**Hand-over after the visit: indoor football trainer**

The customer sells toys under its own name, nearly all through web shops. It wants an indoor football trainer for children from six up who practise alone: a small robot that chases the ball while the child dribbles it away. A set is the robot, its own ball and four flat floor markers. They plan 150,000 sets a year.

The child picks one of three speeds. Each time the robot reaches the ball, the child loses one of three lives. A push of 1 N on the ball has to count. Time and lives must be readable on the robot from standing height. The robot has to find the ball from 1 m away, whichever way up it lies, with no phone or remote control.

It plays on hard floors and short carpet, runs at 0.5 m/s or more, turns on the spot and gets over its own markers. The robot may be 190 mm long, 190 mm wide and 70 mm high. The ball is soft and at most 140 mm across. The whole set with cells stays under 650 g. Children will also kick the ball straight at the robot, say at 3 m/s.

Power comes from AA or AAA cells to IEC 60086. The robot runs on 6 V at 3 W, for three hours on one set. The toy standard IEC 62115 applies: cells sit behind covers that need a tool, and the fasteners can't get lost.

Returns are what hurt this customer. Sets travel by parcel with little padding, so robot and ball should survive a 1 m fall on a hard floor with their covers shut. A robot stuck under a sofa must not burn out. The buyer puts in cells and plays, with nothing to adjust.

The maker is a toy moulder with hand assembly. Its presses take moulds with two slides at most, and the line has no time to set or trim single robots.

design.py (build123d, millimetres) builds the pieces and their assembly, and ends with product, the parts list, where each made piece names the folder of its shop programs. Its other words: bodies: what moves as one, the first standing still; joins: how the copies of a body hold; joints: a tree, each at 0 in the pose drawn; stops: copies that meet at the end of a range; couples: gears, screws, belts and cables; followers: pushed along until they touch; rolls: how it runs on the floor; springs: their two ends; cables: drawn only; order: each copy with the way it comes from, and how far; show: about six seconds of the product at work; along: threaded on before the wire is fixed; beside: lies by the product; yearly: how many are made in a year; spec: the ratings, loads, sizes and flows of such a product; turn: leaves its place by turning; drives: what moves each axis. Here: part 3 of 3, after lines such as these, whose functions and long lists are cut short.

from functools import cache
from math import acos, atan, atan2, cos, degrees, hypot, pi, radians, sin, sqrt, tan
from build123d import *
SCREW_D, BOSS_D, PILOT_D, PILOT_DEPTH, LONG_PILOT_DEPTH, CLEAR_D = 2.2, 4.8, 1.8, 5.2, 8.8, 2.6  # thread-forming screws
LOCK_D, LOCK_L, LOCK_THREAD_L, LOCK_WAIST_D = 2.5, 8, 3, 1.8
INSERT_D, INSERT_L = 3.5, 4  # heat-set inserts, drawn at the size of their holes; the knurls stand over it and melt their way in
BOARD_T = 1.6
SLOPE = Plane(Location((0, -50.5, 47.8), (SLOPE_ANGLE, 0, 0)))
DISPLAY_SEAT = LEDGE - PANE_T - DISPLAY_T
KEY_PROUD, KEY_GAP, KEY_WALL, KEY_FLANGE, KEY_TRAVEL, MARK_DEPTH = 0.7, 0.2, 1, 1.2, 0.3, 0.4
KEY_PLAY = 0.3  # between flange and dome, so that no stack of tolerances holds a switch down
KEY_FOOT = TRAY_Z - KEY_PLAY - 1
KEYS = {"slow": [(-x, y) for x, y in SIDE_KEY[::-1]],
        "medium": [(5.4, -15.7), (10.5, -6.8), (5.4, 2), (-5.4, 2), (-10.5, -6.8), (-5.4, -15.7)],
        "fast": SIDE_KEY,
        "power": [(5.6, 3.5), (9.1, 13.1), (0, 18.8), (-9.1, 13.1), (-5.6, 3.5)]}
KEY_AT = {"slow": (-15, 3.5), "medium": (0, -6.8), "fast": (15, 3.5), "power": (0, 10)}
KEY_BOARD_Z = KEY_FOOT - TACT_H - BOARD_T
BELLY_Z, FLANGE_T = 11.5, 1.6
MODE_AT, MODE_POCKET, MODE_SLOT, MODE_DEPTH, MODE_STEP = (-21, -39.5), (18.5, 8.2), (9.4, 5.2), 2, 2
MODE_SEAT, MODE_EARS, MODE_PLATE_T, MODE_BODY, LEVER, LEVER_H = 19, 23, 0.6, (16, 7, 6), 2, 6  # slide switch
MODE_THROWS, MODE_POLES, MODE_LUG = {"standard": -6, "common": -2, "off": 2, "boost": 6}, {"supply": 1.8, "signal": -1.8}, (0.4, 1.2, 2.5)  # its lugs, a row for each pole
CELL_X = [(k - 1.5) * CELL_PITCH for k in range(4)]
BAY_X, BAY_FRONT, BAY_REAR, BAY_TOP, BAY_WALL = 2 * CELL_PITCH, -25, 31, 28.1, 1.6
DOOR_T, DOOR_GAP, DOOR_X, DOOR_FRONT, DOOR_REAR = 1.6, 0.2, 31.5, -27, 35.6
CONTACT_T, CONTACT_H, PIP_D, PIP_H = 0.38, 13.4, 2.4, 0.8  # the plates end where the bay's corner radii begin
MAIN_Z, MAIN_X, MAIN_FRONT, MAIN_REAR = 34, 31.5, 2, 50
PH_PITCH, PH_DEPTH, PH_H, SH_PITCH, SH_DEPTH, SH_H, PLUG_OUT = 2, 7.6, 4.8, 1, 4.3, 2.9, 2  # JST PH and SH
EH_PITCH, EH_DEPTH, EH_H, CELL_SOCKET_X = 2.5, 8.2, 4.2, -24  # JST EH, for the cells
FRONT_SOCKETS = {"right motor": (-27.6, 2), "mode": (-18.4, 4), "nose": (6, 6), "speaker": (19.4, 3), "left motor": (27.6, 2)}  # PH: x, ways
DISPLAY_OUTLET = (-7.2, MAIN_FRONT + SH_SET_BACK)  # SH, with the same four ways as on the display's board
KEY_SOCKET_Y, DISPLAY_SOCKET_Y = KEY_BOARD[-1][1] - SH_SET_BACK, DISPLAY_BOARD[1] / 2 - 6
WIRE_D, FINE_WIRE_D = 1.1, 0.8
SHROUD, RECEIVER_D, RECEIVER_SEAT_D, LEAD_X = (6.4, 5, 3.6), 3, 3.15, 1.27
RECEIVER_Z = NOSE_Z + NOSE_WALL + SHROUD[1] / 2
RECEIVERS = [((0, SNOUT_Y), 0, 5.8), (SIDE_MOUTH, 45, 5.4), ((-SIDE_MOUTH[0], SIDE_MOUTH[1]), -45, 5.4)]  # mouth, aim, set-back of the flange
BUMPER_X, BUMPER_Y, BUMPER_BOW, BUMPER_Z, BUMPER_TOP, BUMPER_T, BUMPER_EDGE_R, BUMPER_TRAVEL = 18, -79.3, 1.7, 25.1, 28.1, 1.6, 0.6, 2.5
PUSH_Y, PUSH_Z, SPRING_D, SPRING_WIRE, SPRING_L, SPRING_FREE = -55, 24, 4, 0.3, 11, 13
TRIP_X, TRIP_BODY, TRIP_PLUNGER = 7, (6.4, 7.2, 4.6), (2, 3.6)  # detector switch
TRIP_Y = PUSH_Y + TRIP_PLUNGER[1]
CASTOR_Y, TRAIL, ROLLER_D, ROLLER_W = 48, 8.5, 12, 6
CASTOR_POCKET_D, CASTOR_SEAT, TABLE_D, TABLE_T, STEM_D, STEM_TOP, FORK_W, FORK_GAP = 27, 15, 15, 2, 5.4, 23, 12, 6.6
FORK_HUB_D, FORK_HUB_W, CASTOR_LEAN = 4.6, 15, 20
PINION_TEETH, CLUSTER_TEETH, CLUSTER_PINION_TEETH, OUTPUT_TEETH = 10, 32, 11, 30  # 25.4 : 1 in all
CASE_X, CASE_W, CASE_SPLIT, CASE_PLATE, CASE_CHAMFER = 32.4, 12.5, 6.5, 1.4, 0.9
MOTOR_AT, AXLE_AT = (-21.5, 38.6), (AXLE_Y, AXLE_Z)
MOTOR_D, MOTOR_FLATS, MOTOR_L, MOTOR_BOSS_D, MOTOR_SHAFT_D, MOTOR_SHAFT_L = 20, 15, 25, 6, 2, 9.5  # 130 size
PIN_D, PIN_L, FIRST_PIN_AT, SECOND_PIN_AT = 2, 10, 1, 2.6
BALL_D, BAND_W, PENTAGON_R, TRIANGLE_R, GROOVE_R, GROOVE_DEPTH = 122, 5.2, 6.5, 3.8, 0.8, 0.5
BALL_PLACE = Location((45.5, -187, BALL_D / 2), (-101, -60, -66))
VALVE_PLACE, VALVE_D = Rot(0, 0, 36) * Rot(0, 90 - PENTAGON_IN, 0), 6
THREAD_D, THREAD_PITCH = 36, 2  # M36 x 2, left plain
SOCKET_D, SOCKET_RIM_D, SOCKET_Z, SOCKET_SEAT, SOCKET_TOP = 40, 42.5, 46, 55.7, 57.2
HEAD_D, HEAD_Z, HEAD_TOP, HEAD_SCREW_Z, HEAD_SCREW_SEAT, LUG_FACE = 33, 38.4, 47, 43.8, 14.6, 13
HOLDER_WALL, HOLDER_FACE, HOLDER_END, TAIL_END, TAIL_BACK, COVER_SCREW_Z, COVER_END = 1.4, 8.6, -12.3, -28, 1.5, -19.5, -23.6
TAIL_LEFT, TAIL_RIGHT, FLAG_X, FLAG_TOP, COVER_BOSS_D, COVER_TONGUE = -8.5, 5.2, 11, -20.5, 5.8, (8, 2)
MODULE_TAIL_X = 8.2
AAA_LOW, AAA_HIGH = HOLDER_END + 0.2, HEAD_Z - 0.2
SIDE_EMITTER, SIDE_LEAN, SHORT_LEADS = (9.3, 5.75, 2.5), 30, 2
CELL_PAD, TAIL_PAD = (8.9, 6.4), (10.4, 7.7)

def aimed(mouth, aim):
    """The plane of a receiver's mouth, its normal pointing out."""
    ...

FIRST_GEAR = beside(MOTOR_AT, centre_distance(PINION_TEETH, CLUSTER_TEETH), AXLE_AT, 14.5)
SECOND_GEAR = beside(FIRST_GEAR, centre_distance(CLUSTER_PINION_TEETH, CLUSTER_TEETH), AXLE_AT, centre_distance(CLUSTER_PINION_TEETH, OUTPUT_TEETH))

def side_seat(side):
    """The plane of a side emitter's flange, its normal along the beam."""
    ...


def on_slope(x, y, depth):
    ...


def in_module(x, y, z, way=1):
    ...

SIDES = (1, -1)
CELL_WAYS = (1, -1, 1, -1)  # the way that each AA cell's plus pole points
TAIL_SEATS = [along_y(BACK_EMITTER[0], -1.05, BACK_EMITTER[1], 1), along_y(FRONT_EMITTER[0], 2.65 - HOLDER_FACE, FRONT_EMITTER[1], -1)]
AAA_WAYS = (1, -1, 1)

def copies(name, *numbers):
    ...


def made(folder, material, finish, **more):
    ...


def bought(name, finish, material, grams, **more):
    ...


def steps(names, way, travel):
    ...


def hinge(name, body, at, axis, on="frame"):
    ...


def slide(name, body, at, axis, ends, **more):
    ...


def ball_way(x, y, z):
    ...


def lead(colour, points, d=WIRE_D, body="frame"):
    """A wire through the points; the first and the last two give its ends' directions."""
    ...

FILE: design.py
def loom(colours, points, start_pitch, end_pitch, d=FINE_WIRE_D, body="frame", across=(1, 0, 0), half_twist=None, tails=None):
    """Wires side by side and level, fanned out to the pins at both ends. It turns over between the two points of half_twist; tails lead each core on alone."""
    spots, side, rows = [Vector(p) for p in points], Vector(across), []
    for k, spot in enumerate(spots):
        way = (spots[min(k + 1, len(spots) - 1)] - spots[max(k - 1, 0)]).normalized()
        level = way.cross(Vector(0, 0, 1))
        if level.length > 0.5:
            side = level if level.dot(side) > 0 else -level
        side = (side - way * side.dot(way)).normalized()
        pitch = start_pitch if k < 2 else end_pitch if k > len(spots) - 3 else d + 0.05
        roll = 180 * min(max((k - half_twist[0]) / (half_twist[1] - half_twist[0]), 0), 1) if half_twist else 0
        rows.append([spot + side.rotate(Axis((0, 0, 0), way), roll) * pitch * (n - (len(colours) - 1) / 2) for n in range(len(colours))])
    return [lead(colour, [*core, *tail], d, body) for colour, core, tail in zip(colours, zip(*rows), tails or [()] * len(colours))]


def forward(socket, pin, lane, level):
    """From a front socket, across to a lane, and on between the two motors."""
    x, y = FRONT_SOCKETS[socket][0] + pin, MAIN_FRONT + 0.5 - PLUG_OUT
    way = 1 if lane > x else -1
    across = [(x + 4.5 * way, y - 6, PLUG_Z), (lane - 4.5 * way, y - 7.5, level)] if abs(lane - x) > 12 else []
    return [(x, y, PLUG_Z), (x, y - 1, PLUG_Z), *across, (lane, -13, level), (lane, -23, level)]


def receiver_tail(k):
    mouth, aim, back = RECEIVERS[k]
    return [tuple(aimed(mouth, aim).offset(-back - d).origin) for d in (5, 4)]


def motor_leads(hand, s):
    x, tab, z = s * FRONT_SOCKETS["left motor"][0], s * (CASE_X - MOTOR_L - 1.2), MOTOR_AT[1] - 3
    rear = [(x - s, 0.5, PLUG_Z), (x - s, -0.5, PLUG_Z), (x - 5.5 * s, -5, 37), (tab + 4.5 * s, -7, z), (tab, -12, z), (tab, MOTOR_AT[0] + 7.7, z)]
    front = [*forward(f"{hand} motor", s, 2.8 * s, 34.4), (3.2 * s, MOTOR_AT[0] - 4.5, 35), (tab - 0.8 * s, MOTOR_AT[0] - 7, z)]
    return [lead("red", rear), lead("black", front)]


def mode_leads():
    """The fused supply comes to one pole's common and leaves by both end throws, which a link joins; the other pole grounds the mode line in boost."""
    lug = lambda pole, throw: Vector(MODE_AT[0] + MODE_THROWS[throw], MODE_AT[1] + MODE_POLES[pole], MODE_SEAT + MODE_BODY[2] + MODE_LUG[2])
    onto = lambda tip: [tip + (1, 0, 3), tip]
    tails = [[(-16, -36, 33), *onto(lug("supply", "common"))], onto(lug("supply", "boost")), onto(lug("signal", "boost")), [(-12.5, -39.5, 35.3), *onto(lug("signal", "common"))]]
    a, b = [lug("supply", throw) + (0, MODE_LUG[1] / 2, -MODE_LUG[2] / 2) for throw in ("boost", "standard")]
    return [*loom(["red", "red", "yellow", "black"], [*forward("mode", 0, -1.4, 38.6), (-3, -32, 37), (-8, -37.5, 35)], PH_PITCH, WIRE_D + 0.05, WIRE_D, tails=tails),
            lead("red", [a, a + (-1.5, 2.5, 0), (a + b) / 2 + (0, 4.5, 0), b + (1.5, 2.5, 0), b])]

def inner_leads(k, s):
    """From the board to a side emitter, on to a tail emitter in series with it, and back."""
    side = [(side_seat(s).location * Pos(x, 0, -SHORT_LEADS)).position for x in (-LEAD_X, LEAD_X)]
    tail = sorted(((TAIL_SEATS[k] * Pos(x, 0, -SHORT_LEADS)).position for x in (-LEAD_X, LEAD_X)), key=lambda p: s * p.X)
    rise = lambda dx, dy: [(s * (TAIL_PAD[0] + dx), TAIL_PAD[1] + dy, z) for z in (HEAD_Z - 4, HEAD_Z + 2, HEAD_TOP - 1, HEAD_TOP)]
    bend = lambda p: [p + (0, 0.2, 2), p + (0, 1.5, 5.5), (p.X, 2.5, -16.5)] if s > 0 else [p + (0, 2, 0), (p.X, 2.5, p.Z + 1.5)]
    return [lead("white", points, FINE_WIRE_D, "ball") for points in (
        [side[0], side[0] + (0, 0, 2.5), (s * 10.5, 5.5, 18), *rise(0.55, -0.75)],
        [side[1], side[1] + (0, 1, -0.5), (s * 7.7, 8.6, -2), (s * 7.7, 8, -13), *bend(tail[0])[::-1], tail[0]],
        [tail[1], *bend(tail[1]), (s * 9, 8.6, -13), (s * 9, 9, 0), *rise(-0.55, 0.75)])]


def drive_steps(k, hand, side):
    out, back = (side, 0, 0), (-side, 0, 0)
    return [{"group": f"{hand} axle", "steps": [{"put": [f"Axle-{k}"]}, *steps([f"Output gear-{k}"], back, 12)]},
            {"group": f"{hand} drive", "steps": [
                {"put": [f"{hand.title()} motor case-1"]}, {"put": [f"Motor-{k}", f"Motor shaft-{k}"], "from": back, "travel": 20},
                *steps([f"Pinion-{k}", *copies("Gear pin", 2 * k - 1, 2 * k), *copies("Cluster gear", 2 * k - 1, 2 * k), f"@{hand} axle", f"{hand.title()} axle case-1", *copies("Case screw", 2 * k - 1, 2 * k), f"Wheel-{k}", f"Tyre-{k}"], out, 22)]}]


GREEN, BALL_GREEN, BLACK, WHITE = "#12e01c plastic", "#0cc814 plastic", "#17171b plastic", "#f0efe8 plastic"
ABOVE, BELOW = (0, 0, 1), (0, 0, -1)
PLUG_Z, REAR_PLUG_Y = MAIN_Z + BOARD_T + PH_H / 2, MAIN_REAR - 0.5 + PLUG_OUT
PLUS_X, MINUS_X, SUPPLY_Z = CELL_SOCKET_X + EH_PITCH / 2, CELL_SOCKET_X - EH_PITCH / 2, MAIN_Z + BOARD_T + EH_H / 2
KEY_PLUG_Z, DISPLAY_PLUG_Z, LOOP_Z = KEY_BOARD_Z + BOARD_T + SH_H / 2, MAIN_Z + BOARD_T + SH_H / 2, (MAIN_Z + BOARD_T + PH_H + KEY_BOARD_Z) / 2
DRIBBLE, TACKLE_PUSH = 120, 2.4
BALL_REACH = sqrt((BALL_D / 2 + BUMPER_EDGE_R) ** 2 - (BALL_D / 2 - BUMPER_TOP + BUMPER_EDGE_R) ** 2) - BUMPER_EDGE_R
BALL_LINE = BALL_PLACE.position - Vector(0, BUMPER_Y + TACKLE_PUSH - BALL_REACH, BALL_D / 2)
TACKLE = BALL_LINE.length
CHASE = -BALL_LINE.Y * (1 + DRIBBLE / TACKLE)
HANDS = [(1, "left", 1), (2, "right", -1)]
SELF_TAPPING = [{"male": True, "d": SCREW_D, "pitch": -1, "from": [0, 0, 0], "to": [0, 0, -8]}]
LOCK_THREAD = [{"male": True, "d": LOCK_D, "pitch": 0.45, "from": [0, 0, LOCK_THREAD_L - LOCK_L], "to": [0, 0, -LOCK_L]}]
CAP_THREAD = {"d": THREAD_D, "pitch": THREAD_PITCH, "from": [0, 0, SOCKET_TOP - 0.4], "to": [0, 0, HEAD_TOP]}
MOTOR = "brushed DC motor, 130 size, 6 V 1.5 W 11500 rpm, knurled shaft, with 100 nF suppression capacitor"
TACT_SWITCH, MODE_SWITCH, TRIP_SWITCH = "tactile switch 6 x 6 x 3.1, 1.6 N, 12 V 50 mA", "slide switch with mounting ears, 2 poles, 3 positions 2 mm apart, 12 V 2 A", "detector switch, on at 1 mm, 3 mm travel, 0.3 N, 12 V 50 mA"
PH_PLUGS = {2: "Two-way plug", 3: "Three-way plug", 4: "Four-way plug", 5: "Five-way plug", 6: "Six-way plug"}
MAIN_PLUGS = [*copies(PH_PLUGS[2], 1, 2), *[f"{PH_PLUGS[n]}-1" for n in (3, 4, 5, 6)], "Supply plug-1", "Display plug-2"]
MODULE_COPIES = ["Ball socket-1", "Module cap-1", "Cell holder-1", "Cell cover-1", "Cover screw-1", "Cover insert-1", "Emitter board-1", "Valve-1", *copies("Cap emitter", 1, 2, 3), *copies("Module spring", 1, 2, 3),
                 *copies("AAA cell", 1, 2, 3), *[c for name in ("Cap screw", "Emitter board screw", "Side emitter", "Tail emitter", "Module bridge", "Module contact") for c in copies(name, 1, 2)]]

product = {
    "name": "SoccerBot ball-chasing football trainer, toy robot",
    "yearly": 150000,
    "pieces": {
        "Chassis": made("chassis", "ABS", GREEN),
        "Shell": made("shell", "ABS", BLACK),
        "Dome tray": made("dome_tray", "ABS", BLACK),
        **{f"{name.title()} key": made(f"{name}_key", "ABS", GREEN) for name in KEYS},
        "Display window": made("display_window", "PC", "clear"),
        "Display clamp": made("display_clamp", "ABS", BLACK),
        "Mode knob": made("mode_knob", "ABS", GREEN),
        "Receiver shroud": made("receiver_shroud", "ABS", BLACK),
        "Bumper": made("bumper", "ABS", GREEN),
        "Bumper spring": made("bumper_spring", "stainless steel 304", "stainless steel"),
        "Battery door": made("battery_door", "ABS", GREEN),
        "Bridge contact": made("bridge_contact", "steel DC01", "nickel"),
        "End contact": made("end_contact", "steel DC01", "nickel"),
        "Cell spring": made("cell_spring", "spring steel", "nickel"),
        **{f"{hand} {half} case": made(f"{hand.lower()}_{half}_case", "acetal (POM)", WHITE) for hand in ("Left", "Right") for half in ("motor", "axle")},
        "Pinion": made("pinion", "acetal (POM)", WHITE),
        "Cluster gear": made("cluster_gear", "acetal (POM)", WHITE),
        "Output gear": made("output_gear", "acetal (POM)", WHITE),
        "Axle": made("axle", "spring steel", "nickel"),  # hardened after knurling
        "Wheel": made("wheel", "ABS", BLACK),
        "Tyre": made("tyre", "rubber NR", "black rubber"),
        "Castor fork": made("castor_fork", "acetal (POM)", GREEN),
        "Castor roller": made("castor_roller", "PA6", GREEN),
        "Main board": made("main_board", "FR4", "green"),
        "Key board": made("key_board", "FR4", "green"),
        "Display board": made("display_board", "FR4", "green"),
        "Emitter board": made("emitter_board", "FR4", "green"),
        "Ball": made("ball", "PVC", BALL_GREEN),  # soft, plasticised PVC with no phthalates, its dye clear to infrared; the socket is rigid PVC
        "Ball socket": made("ball_socket", "PVC", BLACK, threads=[{"male": False, **CAP_THREAD}]),
        "Module cap": made("module_cap", "PC", "clear", threads=[{"male": True, **CAP_THREAD}]),
        "Cell holder": made("cell_holder", "ABS", GREEN),
        "Cell cover": made("cell_cover", "ABS", GREEN),
        "Module bridge": made("module_bridge", "steel DC01", "nickel"),
        "Module contact": made("module_contact", "steel DC01", "nickel"),
        "Module spring": made("module_spring", "spring steel", "nickel"),
        "Marker disc": made("marker_disc", "rubber NR", "green rubber"),
        "Motor": bought(MOTOR, "zinc steel", "steel", 17),
        "Motor shaft": bought(MOTOR, "steel", "steel", 1),
        "Key switch": bought(TACT_SWITCH, "black plastic", "plastic", 0.15),
        "Key plunger": bought(TACT_SWITCH, "black plastic", "plastic", 0.03),
        "Mode switch": bought(MODE_SWITCH, "zinc steel", "steel", 2),
        "Mode lever": bought(MODE_SWITCH, "black plastic", "plastic", 0.1),
        "Bumper switch": bought(TRIP_SWITCH, "black plastic", "plastic", 0.3),
        "Bumper plunger": bought(TRIP_SWITCH, "white plastic", "plastic", 0.03),
        "LED display": bought("LED display, 4 digits of 9 mm, red, common cathode, 2 V 10 mA a segment", "#5d7564 plastic", "plastic", 3.5, inside="#e8201c plastic"),
        "Speaker": bought("speaker 20 mm, 32 ohm 0.25 W", "black plastic", "plastic", 2.5),
        "Infrared receiver": bought("infrared phototransistor 3 mm, 940 nm, 120 degrees, daylight filter", "black plastic", "plastic", 0.1),
        "Cap emitter": bought("infrared LED 3 mm, 940 nm, 120 degrees, 1.3 V 50 mA", "white plastic", "plastic", 0.1),
        **{f"{name} emitter": bought("infrared LED 3 mm, 940 nm, 120 degrees, 1.3 V 50 mA, on leads", "white plastic", "plastic", 0.1) for name in ("Side", "Tail")},
        **{name: bought(f"JST PH side-entry socket with plug, {n} ways, 2 A", "white plastic", "plastic", 0.15 * n) for n, name in PH_PLUGS.items()},
        **{f"{name} plug": bought(f"JST SH side-entry socket with plug, {n} ways, 1 A", "white plastic", "plastic", 0.12) for name, n in (("Key board", 5), ("Display", 4))},
        "Supply plug": bought("JST EH side-entry socket with plug, 2 ways, 3 A", "white plastic", "plastic", 0.4),
        "Valve": bought("ball valve insert for a 2 mm needle", "green rubber", "rubber", 0.4),
        "AA cell": {"bought": "CELL AA"},
        "AAA cell": {"bought": "CELL AAA"},
        "Gear pin": {"bought": f"ISO2338 {PIN_D}x{PIN_L}"},
        "Castor pin": bought(f"steel pin {PIN_D} x {FORK_HUB_W}, knurled at one end", "steel", "steel", 0.37),
        "Shell screw": {"bought": "TAPPING 2.6x8"},
        **{f"{name} screw": {"bought": "TAPPING 2.2x6"} for name in ("Tray", "Key board", "Display", "Main board", "Switch", "Case", "Cap", "Emitter board")},
        **{f"{name} screw": bought("washer-head thread-forming screw 2.2 x 8, cross recess", "zinc steel", "steel", 0.45, threads=SELF_TAPPING) for name in ("Bumper", "Gearbox", "Castor")},
        **{f"{name} screw": bought(f"captive pan-head screw M{LOCK_D} x {LOCK_L}, cross recess, waisted, thread {LOCK_THREAD_L} long", "zinc steel", "steel", 0.45, threads=LOCK_THREAD) for name in ("Door", "Cover")},
        **{f"{name} insert": {"bought": f"INSERT M2.5x{INSERT_L}"} for name in ("Door", "Cover")},
    },
    "bodies": {
        "frame": ["Chassis-1"],
        **{f"{hand} wheel": [f"Axle-{k}", f"Output gear-{k}", f"Wheel-{k}", f"Tyre-{k}"] for k, hand, side in HANDS},
        **{f"{hand} second gear": [f"Cluster gear-{2 * k}"] for k, hand, side in HANDS},
        **{f"{hand} first gear": [f"Cluster gear-{2 * k - 1}"] for k, hand, side in HANDS},
        **{f"{hand} rotor": [f"Motor shaft-{k}", f"Pinion-{k}"] for k, hand, side in HANDS},
        "castor": ["Castor fork-1", "Castor pin-1", "Castor screw-1"],
        "roller": ["Castor roller-1"],
        "ball": ["Ball-1", *MODULE_COPIES],  # the module unscrews by its cap for a change of cells
        "bumper": ["Bumper-1"],
        "trip plunger": ["Bumper plunger-1"],
        "mode knob": ["Mode knob-1", "Mode lever-1"],
        # a key only rests on its plunger, which doesn't follow it up into its play
        **{f"{name} key": [f"{name.title()} key-1", f"Key plunger-{k + 1}"] for k, name in enumerate(KEYS)},
    },
    "joins": [
        # the tyres are stretched on and keyed, the inserts are pressed in hot, and the mode knob is a light push fit that its flange traps
        *[[f"{a}-{k}", f"{b}-{k}", "press"] for k in (1, 2) for a, b in (("Pinion", "Motor shaft"), ("Output gear", "Axle"), ("Wheel", "Axle"), ("Tyre", "Wheel"))],
        ["Castor pin-1", "Castor fork-1", "press"], ["Mode knob-1", "Mode lever-1", "press"], ["Door insert-1", "Chassis-1", "press"], ["Cover insert-1", "Cell holder-1", "press"],
        ["Speaker-1", "Chassis-1", "glue"], ["LED display-1", "Display board-1", "solder"],
        ["Key board plug-1", "Key board-1", "solder"], ["Display plug-1", "Display board-1", "solder"], *[[name, "Main board-1", "solder"] for name in MAIN_PLUGS],
        *[[f"Key switch-{k}", "Key board-1", "solder"] for k in (1, 2, 3, 4)],
        *[[f"{name.title()} key-1", f"Key plunger-{k + 1}", "rests"] for k, name in enumerate(KEYS)],
        *[[f"Infrared receiver-{k}", f"Receiver shroud-{k}", "glue"] for k in (1, 2, 3)],
        *[[f"Receiver shroud-{k}", "Chassis-1", "glue"] for k in (1, 2, 3)],
        *[[f"Cell spring-{k + 1}", plate, "solder"] for k, plate in enumerate(("Bridge contact-1", "Bridge contact-3", "Bridge contact-2", "End contact-2"))],
        *[[f"Module spring-{k + 1}", plate, "solder"] for k, plate in enumerate(("Module contact-1", "Module bridge-2", "Module bridge-1"))],
        # the contact plates slide in behind tees and lips; a drop of glue keeps each from sliding out with a cell
        *[[name, "Chassis-1", "glue"] for name in (*copies("Bridge contact", 1, 2, 3), *copies("End contact", 1, 2))],
        *[[name, "Cell holder-1", "glue"] for name in (*copies("Module bridge", 1, 2), *copies("Module contact", 1, 2))],
        *[[f"Cap emitter-{k}", "Emitter board-1", "solder"] for k in (1, 2, 3)],
        *[[f"{name} emitter-{k}", "Cell holder-1", "glue"] for name in ("Side", "Tail") for k in (1, 2)],
        ["Ball socket-1", "Ball-1", "glue"], ["Valve-1", "Ball-1", "press"],
    ],
    "joints": [
        *[hinge(f"{hand} {name}", f"{hand} {name}", (side * CASE_X, *at), (1, 0, 0)) for k, hand, side in HANDS
          for name, at in (("wheel", AXLE_AT), ("second gear", SECOND_GEAR), ("first gear", FIRST_GEAR), ("rotor", MOTOR_AT))],
        hinge("castor swivel", "castor", (0, CASTOR_Y, CASTOR_SEAT), ABOVE),
        hinge("castor roller", "roller", (0, CASTOR_Y + TRAIL, ROLLER_D / 2), (1, 0, 0), "castor"),
        slide("ball", "ball", BALL_PLACE.position, BALL_LINE.normalized(), (-TACKLE, DRIBBLE), loose=True),
        slide("bumper", "bumper", (0, PUSH_Y, PUSH_Z), (0, 1, 0), (0, BUMPER_TRAVEL)),
        slide("trip plunger", "trip plunger", (TRIP_X, TRIP_Y, PUSH_Z), (0, 1, 0), (0, BUMPER_TRAVEL + 0.5)),
        slide("mode", "mode knob", (*MODE_AT, MODE_SEAT), (1, 0, 0), (-MODE_STEP, MODE_STEP), holds_by=["Mode switch-1", "Mode lever-1"]),
        *[slide(f"{name} key", f"{name} key", (*KEY_AT[name], KEY_FOOT), BELOW, (-KEY_PLAY, KEY_TRAVEL), holds_by=[f"Key switch-{k + 1}", f"Key plunger-{k + 1}"]) for k, name in enumerate(KEYS)],
    ],
    "stops": [
        *[{"joint": "bumper", "at": end, "between": ["Bumper-1", "Chassis-1"]} for end in (0, BUMPER_TRAVEL)],
        *[{"joint": "mode", "at": s * MODE_STEP, "between": ["Mode lever-1", "Mode switch-1"]} for s in SIDES],
        *[{"joint": f"{name} key", "at": -KEY_PLAY, "between": [f"{name.title()} key-1", "Dome tray-1"]} for name in KEYS],
        *[{"joint": f"{name} key", "at": KEY_TRAVEL, "between": [f"Key plunger-{k + 1}", f"Key switch-{k + 1}"]} for k, name in enumerate(KEYS)],
    ],
    "couples": [couple for k, hand, side in HANDS for couple in (
        {"follows": f"{hand} second gear", "drive": f"{hand} wheel", "ratio": -OUTPUT_TEETH / CLUSTER_PINION_TEETH, "between": [f"Cluster gear-{2 * k}", f"Output gear-{k}"]},
        {"follows": f"{hand} first gear", "drive": f"{hand} second gear", "ratio": -CLUSTER_TEETH / CLUSTER_PINION_TEETH, "between": [f"Cluster gear-{2 * k - 1}", f"Cluster gear-{2 * k}"]},
        {"follows": f"{hand} rotor", "drive": f"{hand} first gear", "ratio": -CLUSTER_TEETH / PINION_TEETH, "between": [f"Pinion-{k}", f"Cluster gear-{2 * k - 1}"]})],
    "followers": [{"joint": "bumper", "between": ["Bumper-1", "Ball-1"], "toward": -1}, {"joint": "trip plunger", "between": ["Bumper plunger-1", "Bumper-1"], "toward": -1}],
    "springs": [{"copy": "Bumper spring-1", "from": ["frame", [0, PUSH_Y + SPRING_L, PUSH_Z]], "to": ["bumper", [0, PUSH_Y, PUSH_Z]]}],
    "drives": [{"joint": f"{hand} wheel", "by": [f"Motor-{k}", f"Motor shaft-{k}"], "rated": 0.02, "peak": 0.06, "speed": 2280, "brake": False} for k, hand, side in HANDS],
    # Rails: 6 V from four AA cells, 1.5 A at most, through a resettable fuse, the mode switch and a reverse-polarity FET; 3.3 V, 0.15 A, from a regulator.
    # Each motor: one bridge of the DRV8847, 0.75 A peak, by its own pair. The controller reads each bridge's current, ends the round when one
    # stays over 0.5 A for 2 s, and puts the bridges to sleep between rounds. Receivers: an MCP6004 that compresses strong signals, by the nose's six-way plug;
    # their loads and their reference have a quiet rail, filtered from the 3.3 V that display and speaker pulse.
    # Bumper switch (on the same plug), keys and mode switch: controller inputs. Display: TM1650 on its board. Speaker: a transistor. The mode switch cuts the drives.
    # Ball: 4.5 V from three AAA cells through a resettable fuse, 0.17 A in pulses; a FET drives the seven emitters, the inner four as two pairs in series.
    "cables": [
        *motor_leads("left", 1), *motor_leads("right", -1),
        lead("red", [(CELL_X[0], BAY_REAR, 31.2), (CELL_X[0], 33, 31.2), (PLUS_X, REAR_PLUG_Y + 1, 30.3), (PLUS_X, REAR_PLUG_Y + 4.7, 34), (PLUS_X, REAR_PLUG_Y + 1, SUPPLY_Z), (PLUS_X, REAR_PLUG_Y, SUPPLY_Z)]),
        lead("black", [(CELL_X[3], BAY_REAR, 31.2), (CELL_X[3], 33, 31.2), (15, 42, 30.5), (-15, 46, 29), (MINUS_X, REAR_PLUG_Y + 3, 29.7), (MINUS_X, REAR_PLUG_Y + 6, 34.2), (MINUS_X, REAR_PLUG_Y + 1.5, SUPPLY_Z), (MINUS_X, REAR_PLUG_Y, SUPPLY_Z)]),
        # the two looms to the shell lie in loops, so that it lifts 70 mm to reach their plugs; both are wired way 1 to way 1, so the keys' turns over on its way
        *loom(["grey"] * 5, [(0, REAR_PLUG_Y, PLUG_Z), (0, REAR_PLUG_Y + 3.5, PLUG_Z), (6, 61, 37), (17, 60, 37), (28, 50, 39.5), (30, 39, 42), (22, 33, 44), (13, 38, KEY_PLUG_Z), (5, 39, KEY_PLUG_Z),
                             (0, 33, KEY_PLUG_Z), (0, KEY_SOCKET_Y + PLUG_OUT, KEY_PLUG_Z)], PH_PITCH, SH_PITCH, half_twist=(2, 6)),
        *loom(["grey"] * 4, [*[(DISPLAY_OUTLET[0], DISPLAY_OUTLET[1] - PLUG_OUT - d, DISPLAY_PLUG_Z) for d in (0, 1)], (-12, -6, 39.6), (-17.5, -1.5, LOOP_Z), (-18, 10, LOOP_Z), (-17.5, 20, 39.2), (-9, 26.5, 39.2), (-1, 21, 39.8), (0, 14, LOOP_Z - 0.2), (0, 10, LOOP_Z), (0, -2, LOOP_Z), (0, -13, LOOP_Z),
                             (0, -23, 43), (0, -29, 46), *[on_slope(0, DISPLAY_SOCKET_Y + PLUG_OUT + d, DISPLAY_SEAT - BOARD_T - SH_H / 2).position for d in (0.5, 0)]], SH_PITCH, SH_PITCH),
        *mode_leads(),
        *loom(["white"] * 2, [*forward("speaker", 1, 2.6, 38.6), (3.5, -32, 35), (10, -37, 27), (16.5, -39.5, 19), (17, -39.5, 16.6)], PH_PITCH, 2),
        *loom(["orange"] * 2, [*forward("nose", 4, 1, 32), (2, -28, 31.8), (6, -32.5, 27.5), (TRIP_X, -38, PUSH_Z + 0.3), (TRIP_X, TRIP_Y + TRIP_BODY[1] + 3, PUSH_Z)], PH_PITCH, 2),
        # the three black cores are crimped together into the plug's first way, and drawn side by side
        *loom(["black", "blue"], [*forward("nose", -4, -1, 32), (-1.5, -28, 31.6), (-4.4, -33, 26.5), (-5.2, -38, 23), (-5.4, -46, 20.5), (-5.2, -57, RECEIVER_Z), *receiver_tail(0)], 1, 2),
        *loom(["black", "blue"], [*forward("nose", 0, 1, 36.4), (2, -32, 34), (11, -37, 28), (14, -43, 22), (14.5, -51, RECEIVER_Z), *receiver_tail(1)], 1, 2),
        *loom(["black", "blue"], [*forward("nose", -2, -1, 36.4), (-2, -30, 34), (-6.4, -35.5, 28), (-7.4, -39.5, 24), (-8, -44, 22), (-13.5, -50.5, RECEIVER_Z), *receiver_tail(2)], 1, 2),
        lead("black", [(MODULE_TAIL_X, 5.4, AAA_LOW + CONTACT_T), (MODULE_TAIL_X, 5.4, -9.5), (10.3, 8.4, -3), (10.3, 8.4, 6), (9.3, 6.4, 20), (9.3, 6.4, HEAD_Z), (9.3, 6.4, HEAD_Z + 2), (*CELL_PAD, HEAD_TOP)], FINE_WIRE_D, "ball"),
        lead("red", [(-MODULE_TAIL_X, 5.4, AAA_HIGH - CONTACT_T), (-MODULE_TAIL_X, 5.4, 34), (-9, 8.5, 30.5), (-10.5, 11, 33), (-9.6, 7, 37.5), (-9.3, 6.4, HEAD_Z + 2), (-CELL_PAD[0], CELL_PAD[1], HEAD_TOP)], FINE_WIRE_D, "ball"),
        *inner_leads(0, 1), *inner_leads(1, -1),
    ],
    "rolls": {"along": [0, -1, 0], "wheels": [["left wheel", "Tyre-1"], ["right wheel", "Tyre-2"], ["castor roller", "Castor roller-1"]]},
    "beside": ["Marker disc-1"],
    "order": [
        *drive_steps(*HANDS[0]), *drive_steps(*HANDS[1]),
        {"group": "castor", "steps": [{"put": ["Castor fork-1"]}, *steps(["Castor roller-1"], BELOW, 14), *steps(["Castor pin-1"], (1, 0, 0), 17)]},
        {"group": "mode switch", "steps": [{"put": ["Mode switch-1", "Mode lever-1"]}, *steps(["Mode knob-1"], BELOW, 6)]},
        *[{"group": f"receiver {k + 1}", "steps": [{"put": [f"Receiver shroud-{k + 1}"]}, *steps([f"Infrared receiver-{k + 1}"], -aimed(mouth, aim).z_dir, 6)]} for k, (mouth, aim, back) in enumerate(RECEIVERS)],
        *[{"group": f"contact {k + 1}", "steps": [{"put": [plate]}, *steps([f"Cell spring-{k + 1}"], (0, CELL_WAYS[k], 0), 3)]} for k, plate in enumerate(("Bridge contact-1", "Bridge contact-3", "Bridge contact-2", "End contact-2"))],
        {"group": "key board", "steps": [{"put": ["Key board-1"]}, *[{"put": [f"Key switch-{k}", f"Key plunger-{k}"], "from": ABOVE, "travel": 5} for k in (1, 2, 3, 4)], *steps(["Key board plug-1"], ABOVE, 5)]},
        {"group": "main board", "steps": [{"put": ["Main board-1"]}, {"put": MAIN_PLUGS, "from": ABOVE, "travel": 5}]},
        {"group": "display", "steps": [{"put": ["Display board-1"]}, *steps(["Display plug-1"], -SLOPE.z_dir, 5), *steps(["LED display-1"], SLOPE.z_dir, 5)]},
        {"group": "keypad", "steps": [{"put": ["Dome tray-1"]}, *steps([*[f"{name.title()} key-1" for name in KEYS], "@key board", *copies("Key board screw", 1, 2, 3, 4)], BELOW, 15)]},
        {"group": "top", "steps": [{"put": ["Shell-1"]}, *steps(["Display window-1", "@display"], -SLOPE.z_dir, 40), *steps(["Display clamp-1", *copies("Display screw", 1, 2), "@keypad", *copies("Tray screw", 1, 2, 3, 4)], BELOW, 35)]},
        *[{"group": f"module contact {k + 1}", "steps": [{"put": [plate]}, *steps([f"Module spring-{k + 1}"], ball_way(0, 0, AAA_WAYS[k]), 3)]} for k, plate in enumerate(("Module contact-1", "Module bridge-2", "Module bridge-1"))],
        {"group": "emitter board", "steps": [{"put": ["Emitter board-1"]}, *steps(copies("Cap emitter", 1, 2, 3), ball_way(0, 0, 1), 5)]},
        {"group": "module", "steps": [
            {"put": ["Cell holder-1"]}, *steps(["Cover insert-1"], ball_way(0, -1, 0), 10),
            *steps(["Tail emitter-1"], ball_way(0, -1, 0), 15), *steps(["Tail emitter-2", *copies("Side emitter", 1, 2)], ball_way(0, 1, 0), 15),
            *steps(["@module contact 2", "@module contact 3", "@module contact 1", "Module contact-2"], ball_way(0, -1, 0), 25),
            *steps(["@emitter board", *copies("Emitter board screw", 1, 2), "Module cap-1"], ball_way(0, 0, 1), 15),
            *steps(["Cap screw-1"], ball_way(0, 1, 0), 10), *steps(["Cap screw-2", *copies("AAA cell", 2, 1, 3)], ball_way(0, -1, 0), 25),
            {"put": ["Cell cover-1"], "turn": {"at": list(in_module(0, -HOLDER_FACE, HEAD_Z + COVER_TONGUE[1]).position), "axis": ball_way(-1, 0, 0), "angle": 4.5}, "path": [ball_way(0, -0.2, -3), ball_way(0, -10, 0)]},
            *steps(["Cover screw-1"], ball_way(0, -1, 0), 10)]},
        {"group": "ball", "steps": [{"put": ["Ball-1"]}, *steps(["Valve-1"], ball_way(*(VALVE_PLACE * Pos(0, 0, 1)).position), 14), *steps(["Ball socket-1", "@module"], ball_way(0, 0, 1), 95)]},
        {"put": ["Chassis-1"]},
        *steps(["@contact 1", "@contact 2", "@contact 3", "@contact 4", "End contact-1", "Door insert-1", "@castor"], BELOW, 25),
        *steps(["Castor screw-1", "Speaker-1", "@mode switch", *copies("Switch screw", 1, 2)], ABOVE, 25),
        *[{"put": [f"@receiver {k + 1}"], "path": [list(aimed(mouth, aim).z_dir * -1.2), [0, 0, 25]]} for k, (mouth, aim, back) in enumerate(RECEIVERS)],
        {"put": ["Bumper switch-1", "Bumper plunger-1"], "from": ABOVE, "travel": 20},
        *steps(["Bumper spring-1", "Bumper-1", *copies("Bumper screw", 1, 2), "@left drive", "@right drive", *copies("Gearbox screw", 1, 2, 3, 4), "@main board", *copies("Main board screw", 1, 2, 3, 4), "@top"], ABOVE, 45),
        *steps([*copies("Shell screw", 1, 2, 3, 4), *copies("AA cell", 1, 2, 3, 4)], BELOW, 30),
        {"put": ["Battery door-1"], "turn": {"at": [0, DOOR_REAR + 0.1, BELLY_Z + 0.5], "axis": [1, 0, 0], "angle": 20}, "path": [[0, -3.7, -1.35], [0, 0, -15]]},
        *steps(["Door screw-1"], BELOW, 12),
        *steps(["@ball", "Marker disc-1"], ABOVE, 20),
    ],
    "show": [
        {"move": {"mode": MODE_STEP, "fast key": KEY_TRAVEL}, "seconds": 0.4}, {"move": {"fast key": 0}, "light": True, "seconds": 0.3},
        {"move": {"ball": DRIBBLE, "left wheel": 180, "right wheel": -180, "castor swivel": 90}, "seconds": 1},
        {"move": {"left wheel": 0, "right wheel": 0, "castor swivel": 0}, "seconds": 0.6},
        {"move": {"roll": CHASE, "ball": -TACKLE}, "seconds": 1.8}, {"light": True, "seconds": 0.4},
        {"move": {"roll": 0, "ball": 0, "castor swivel": 180}, "seconds": 1.5},
    ],
    "spec": {"grams": 476, "volts": 6, "watts": 3, "run_hours": 3},
}
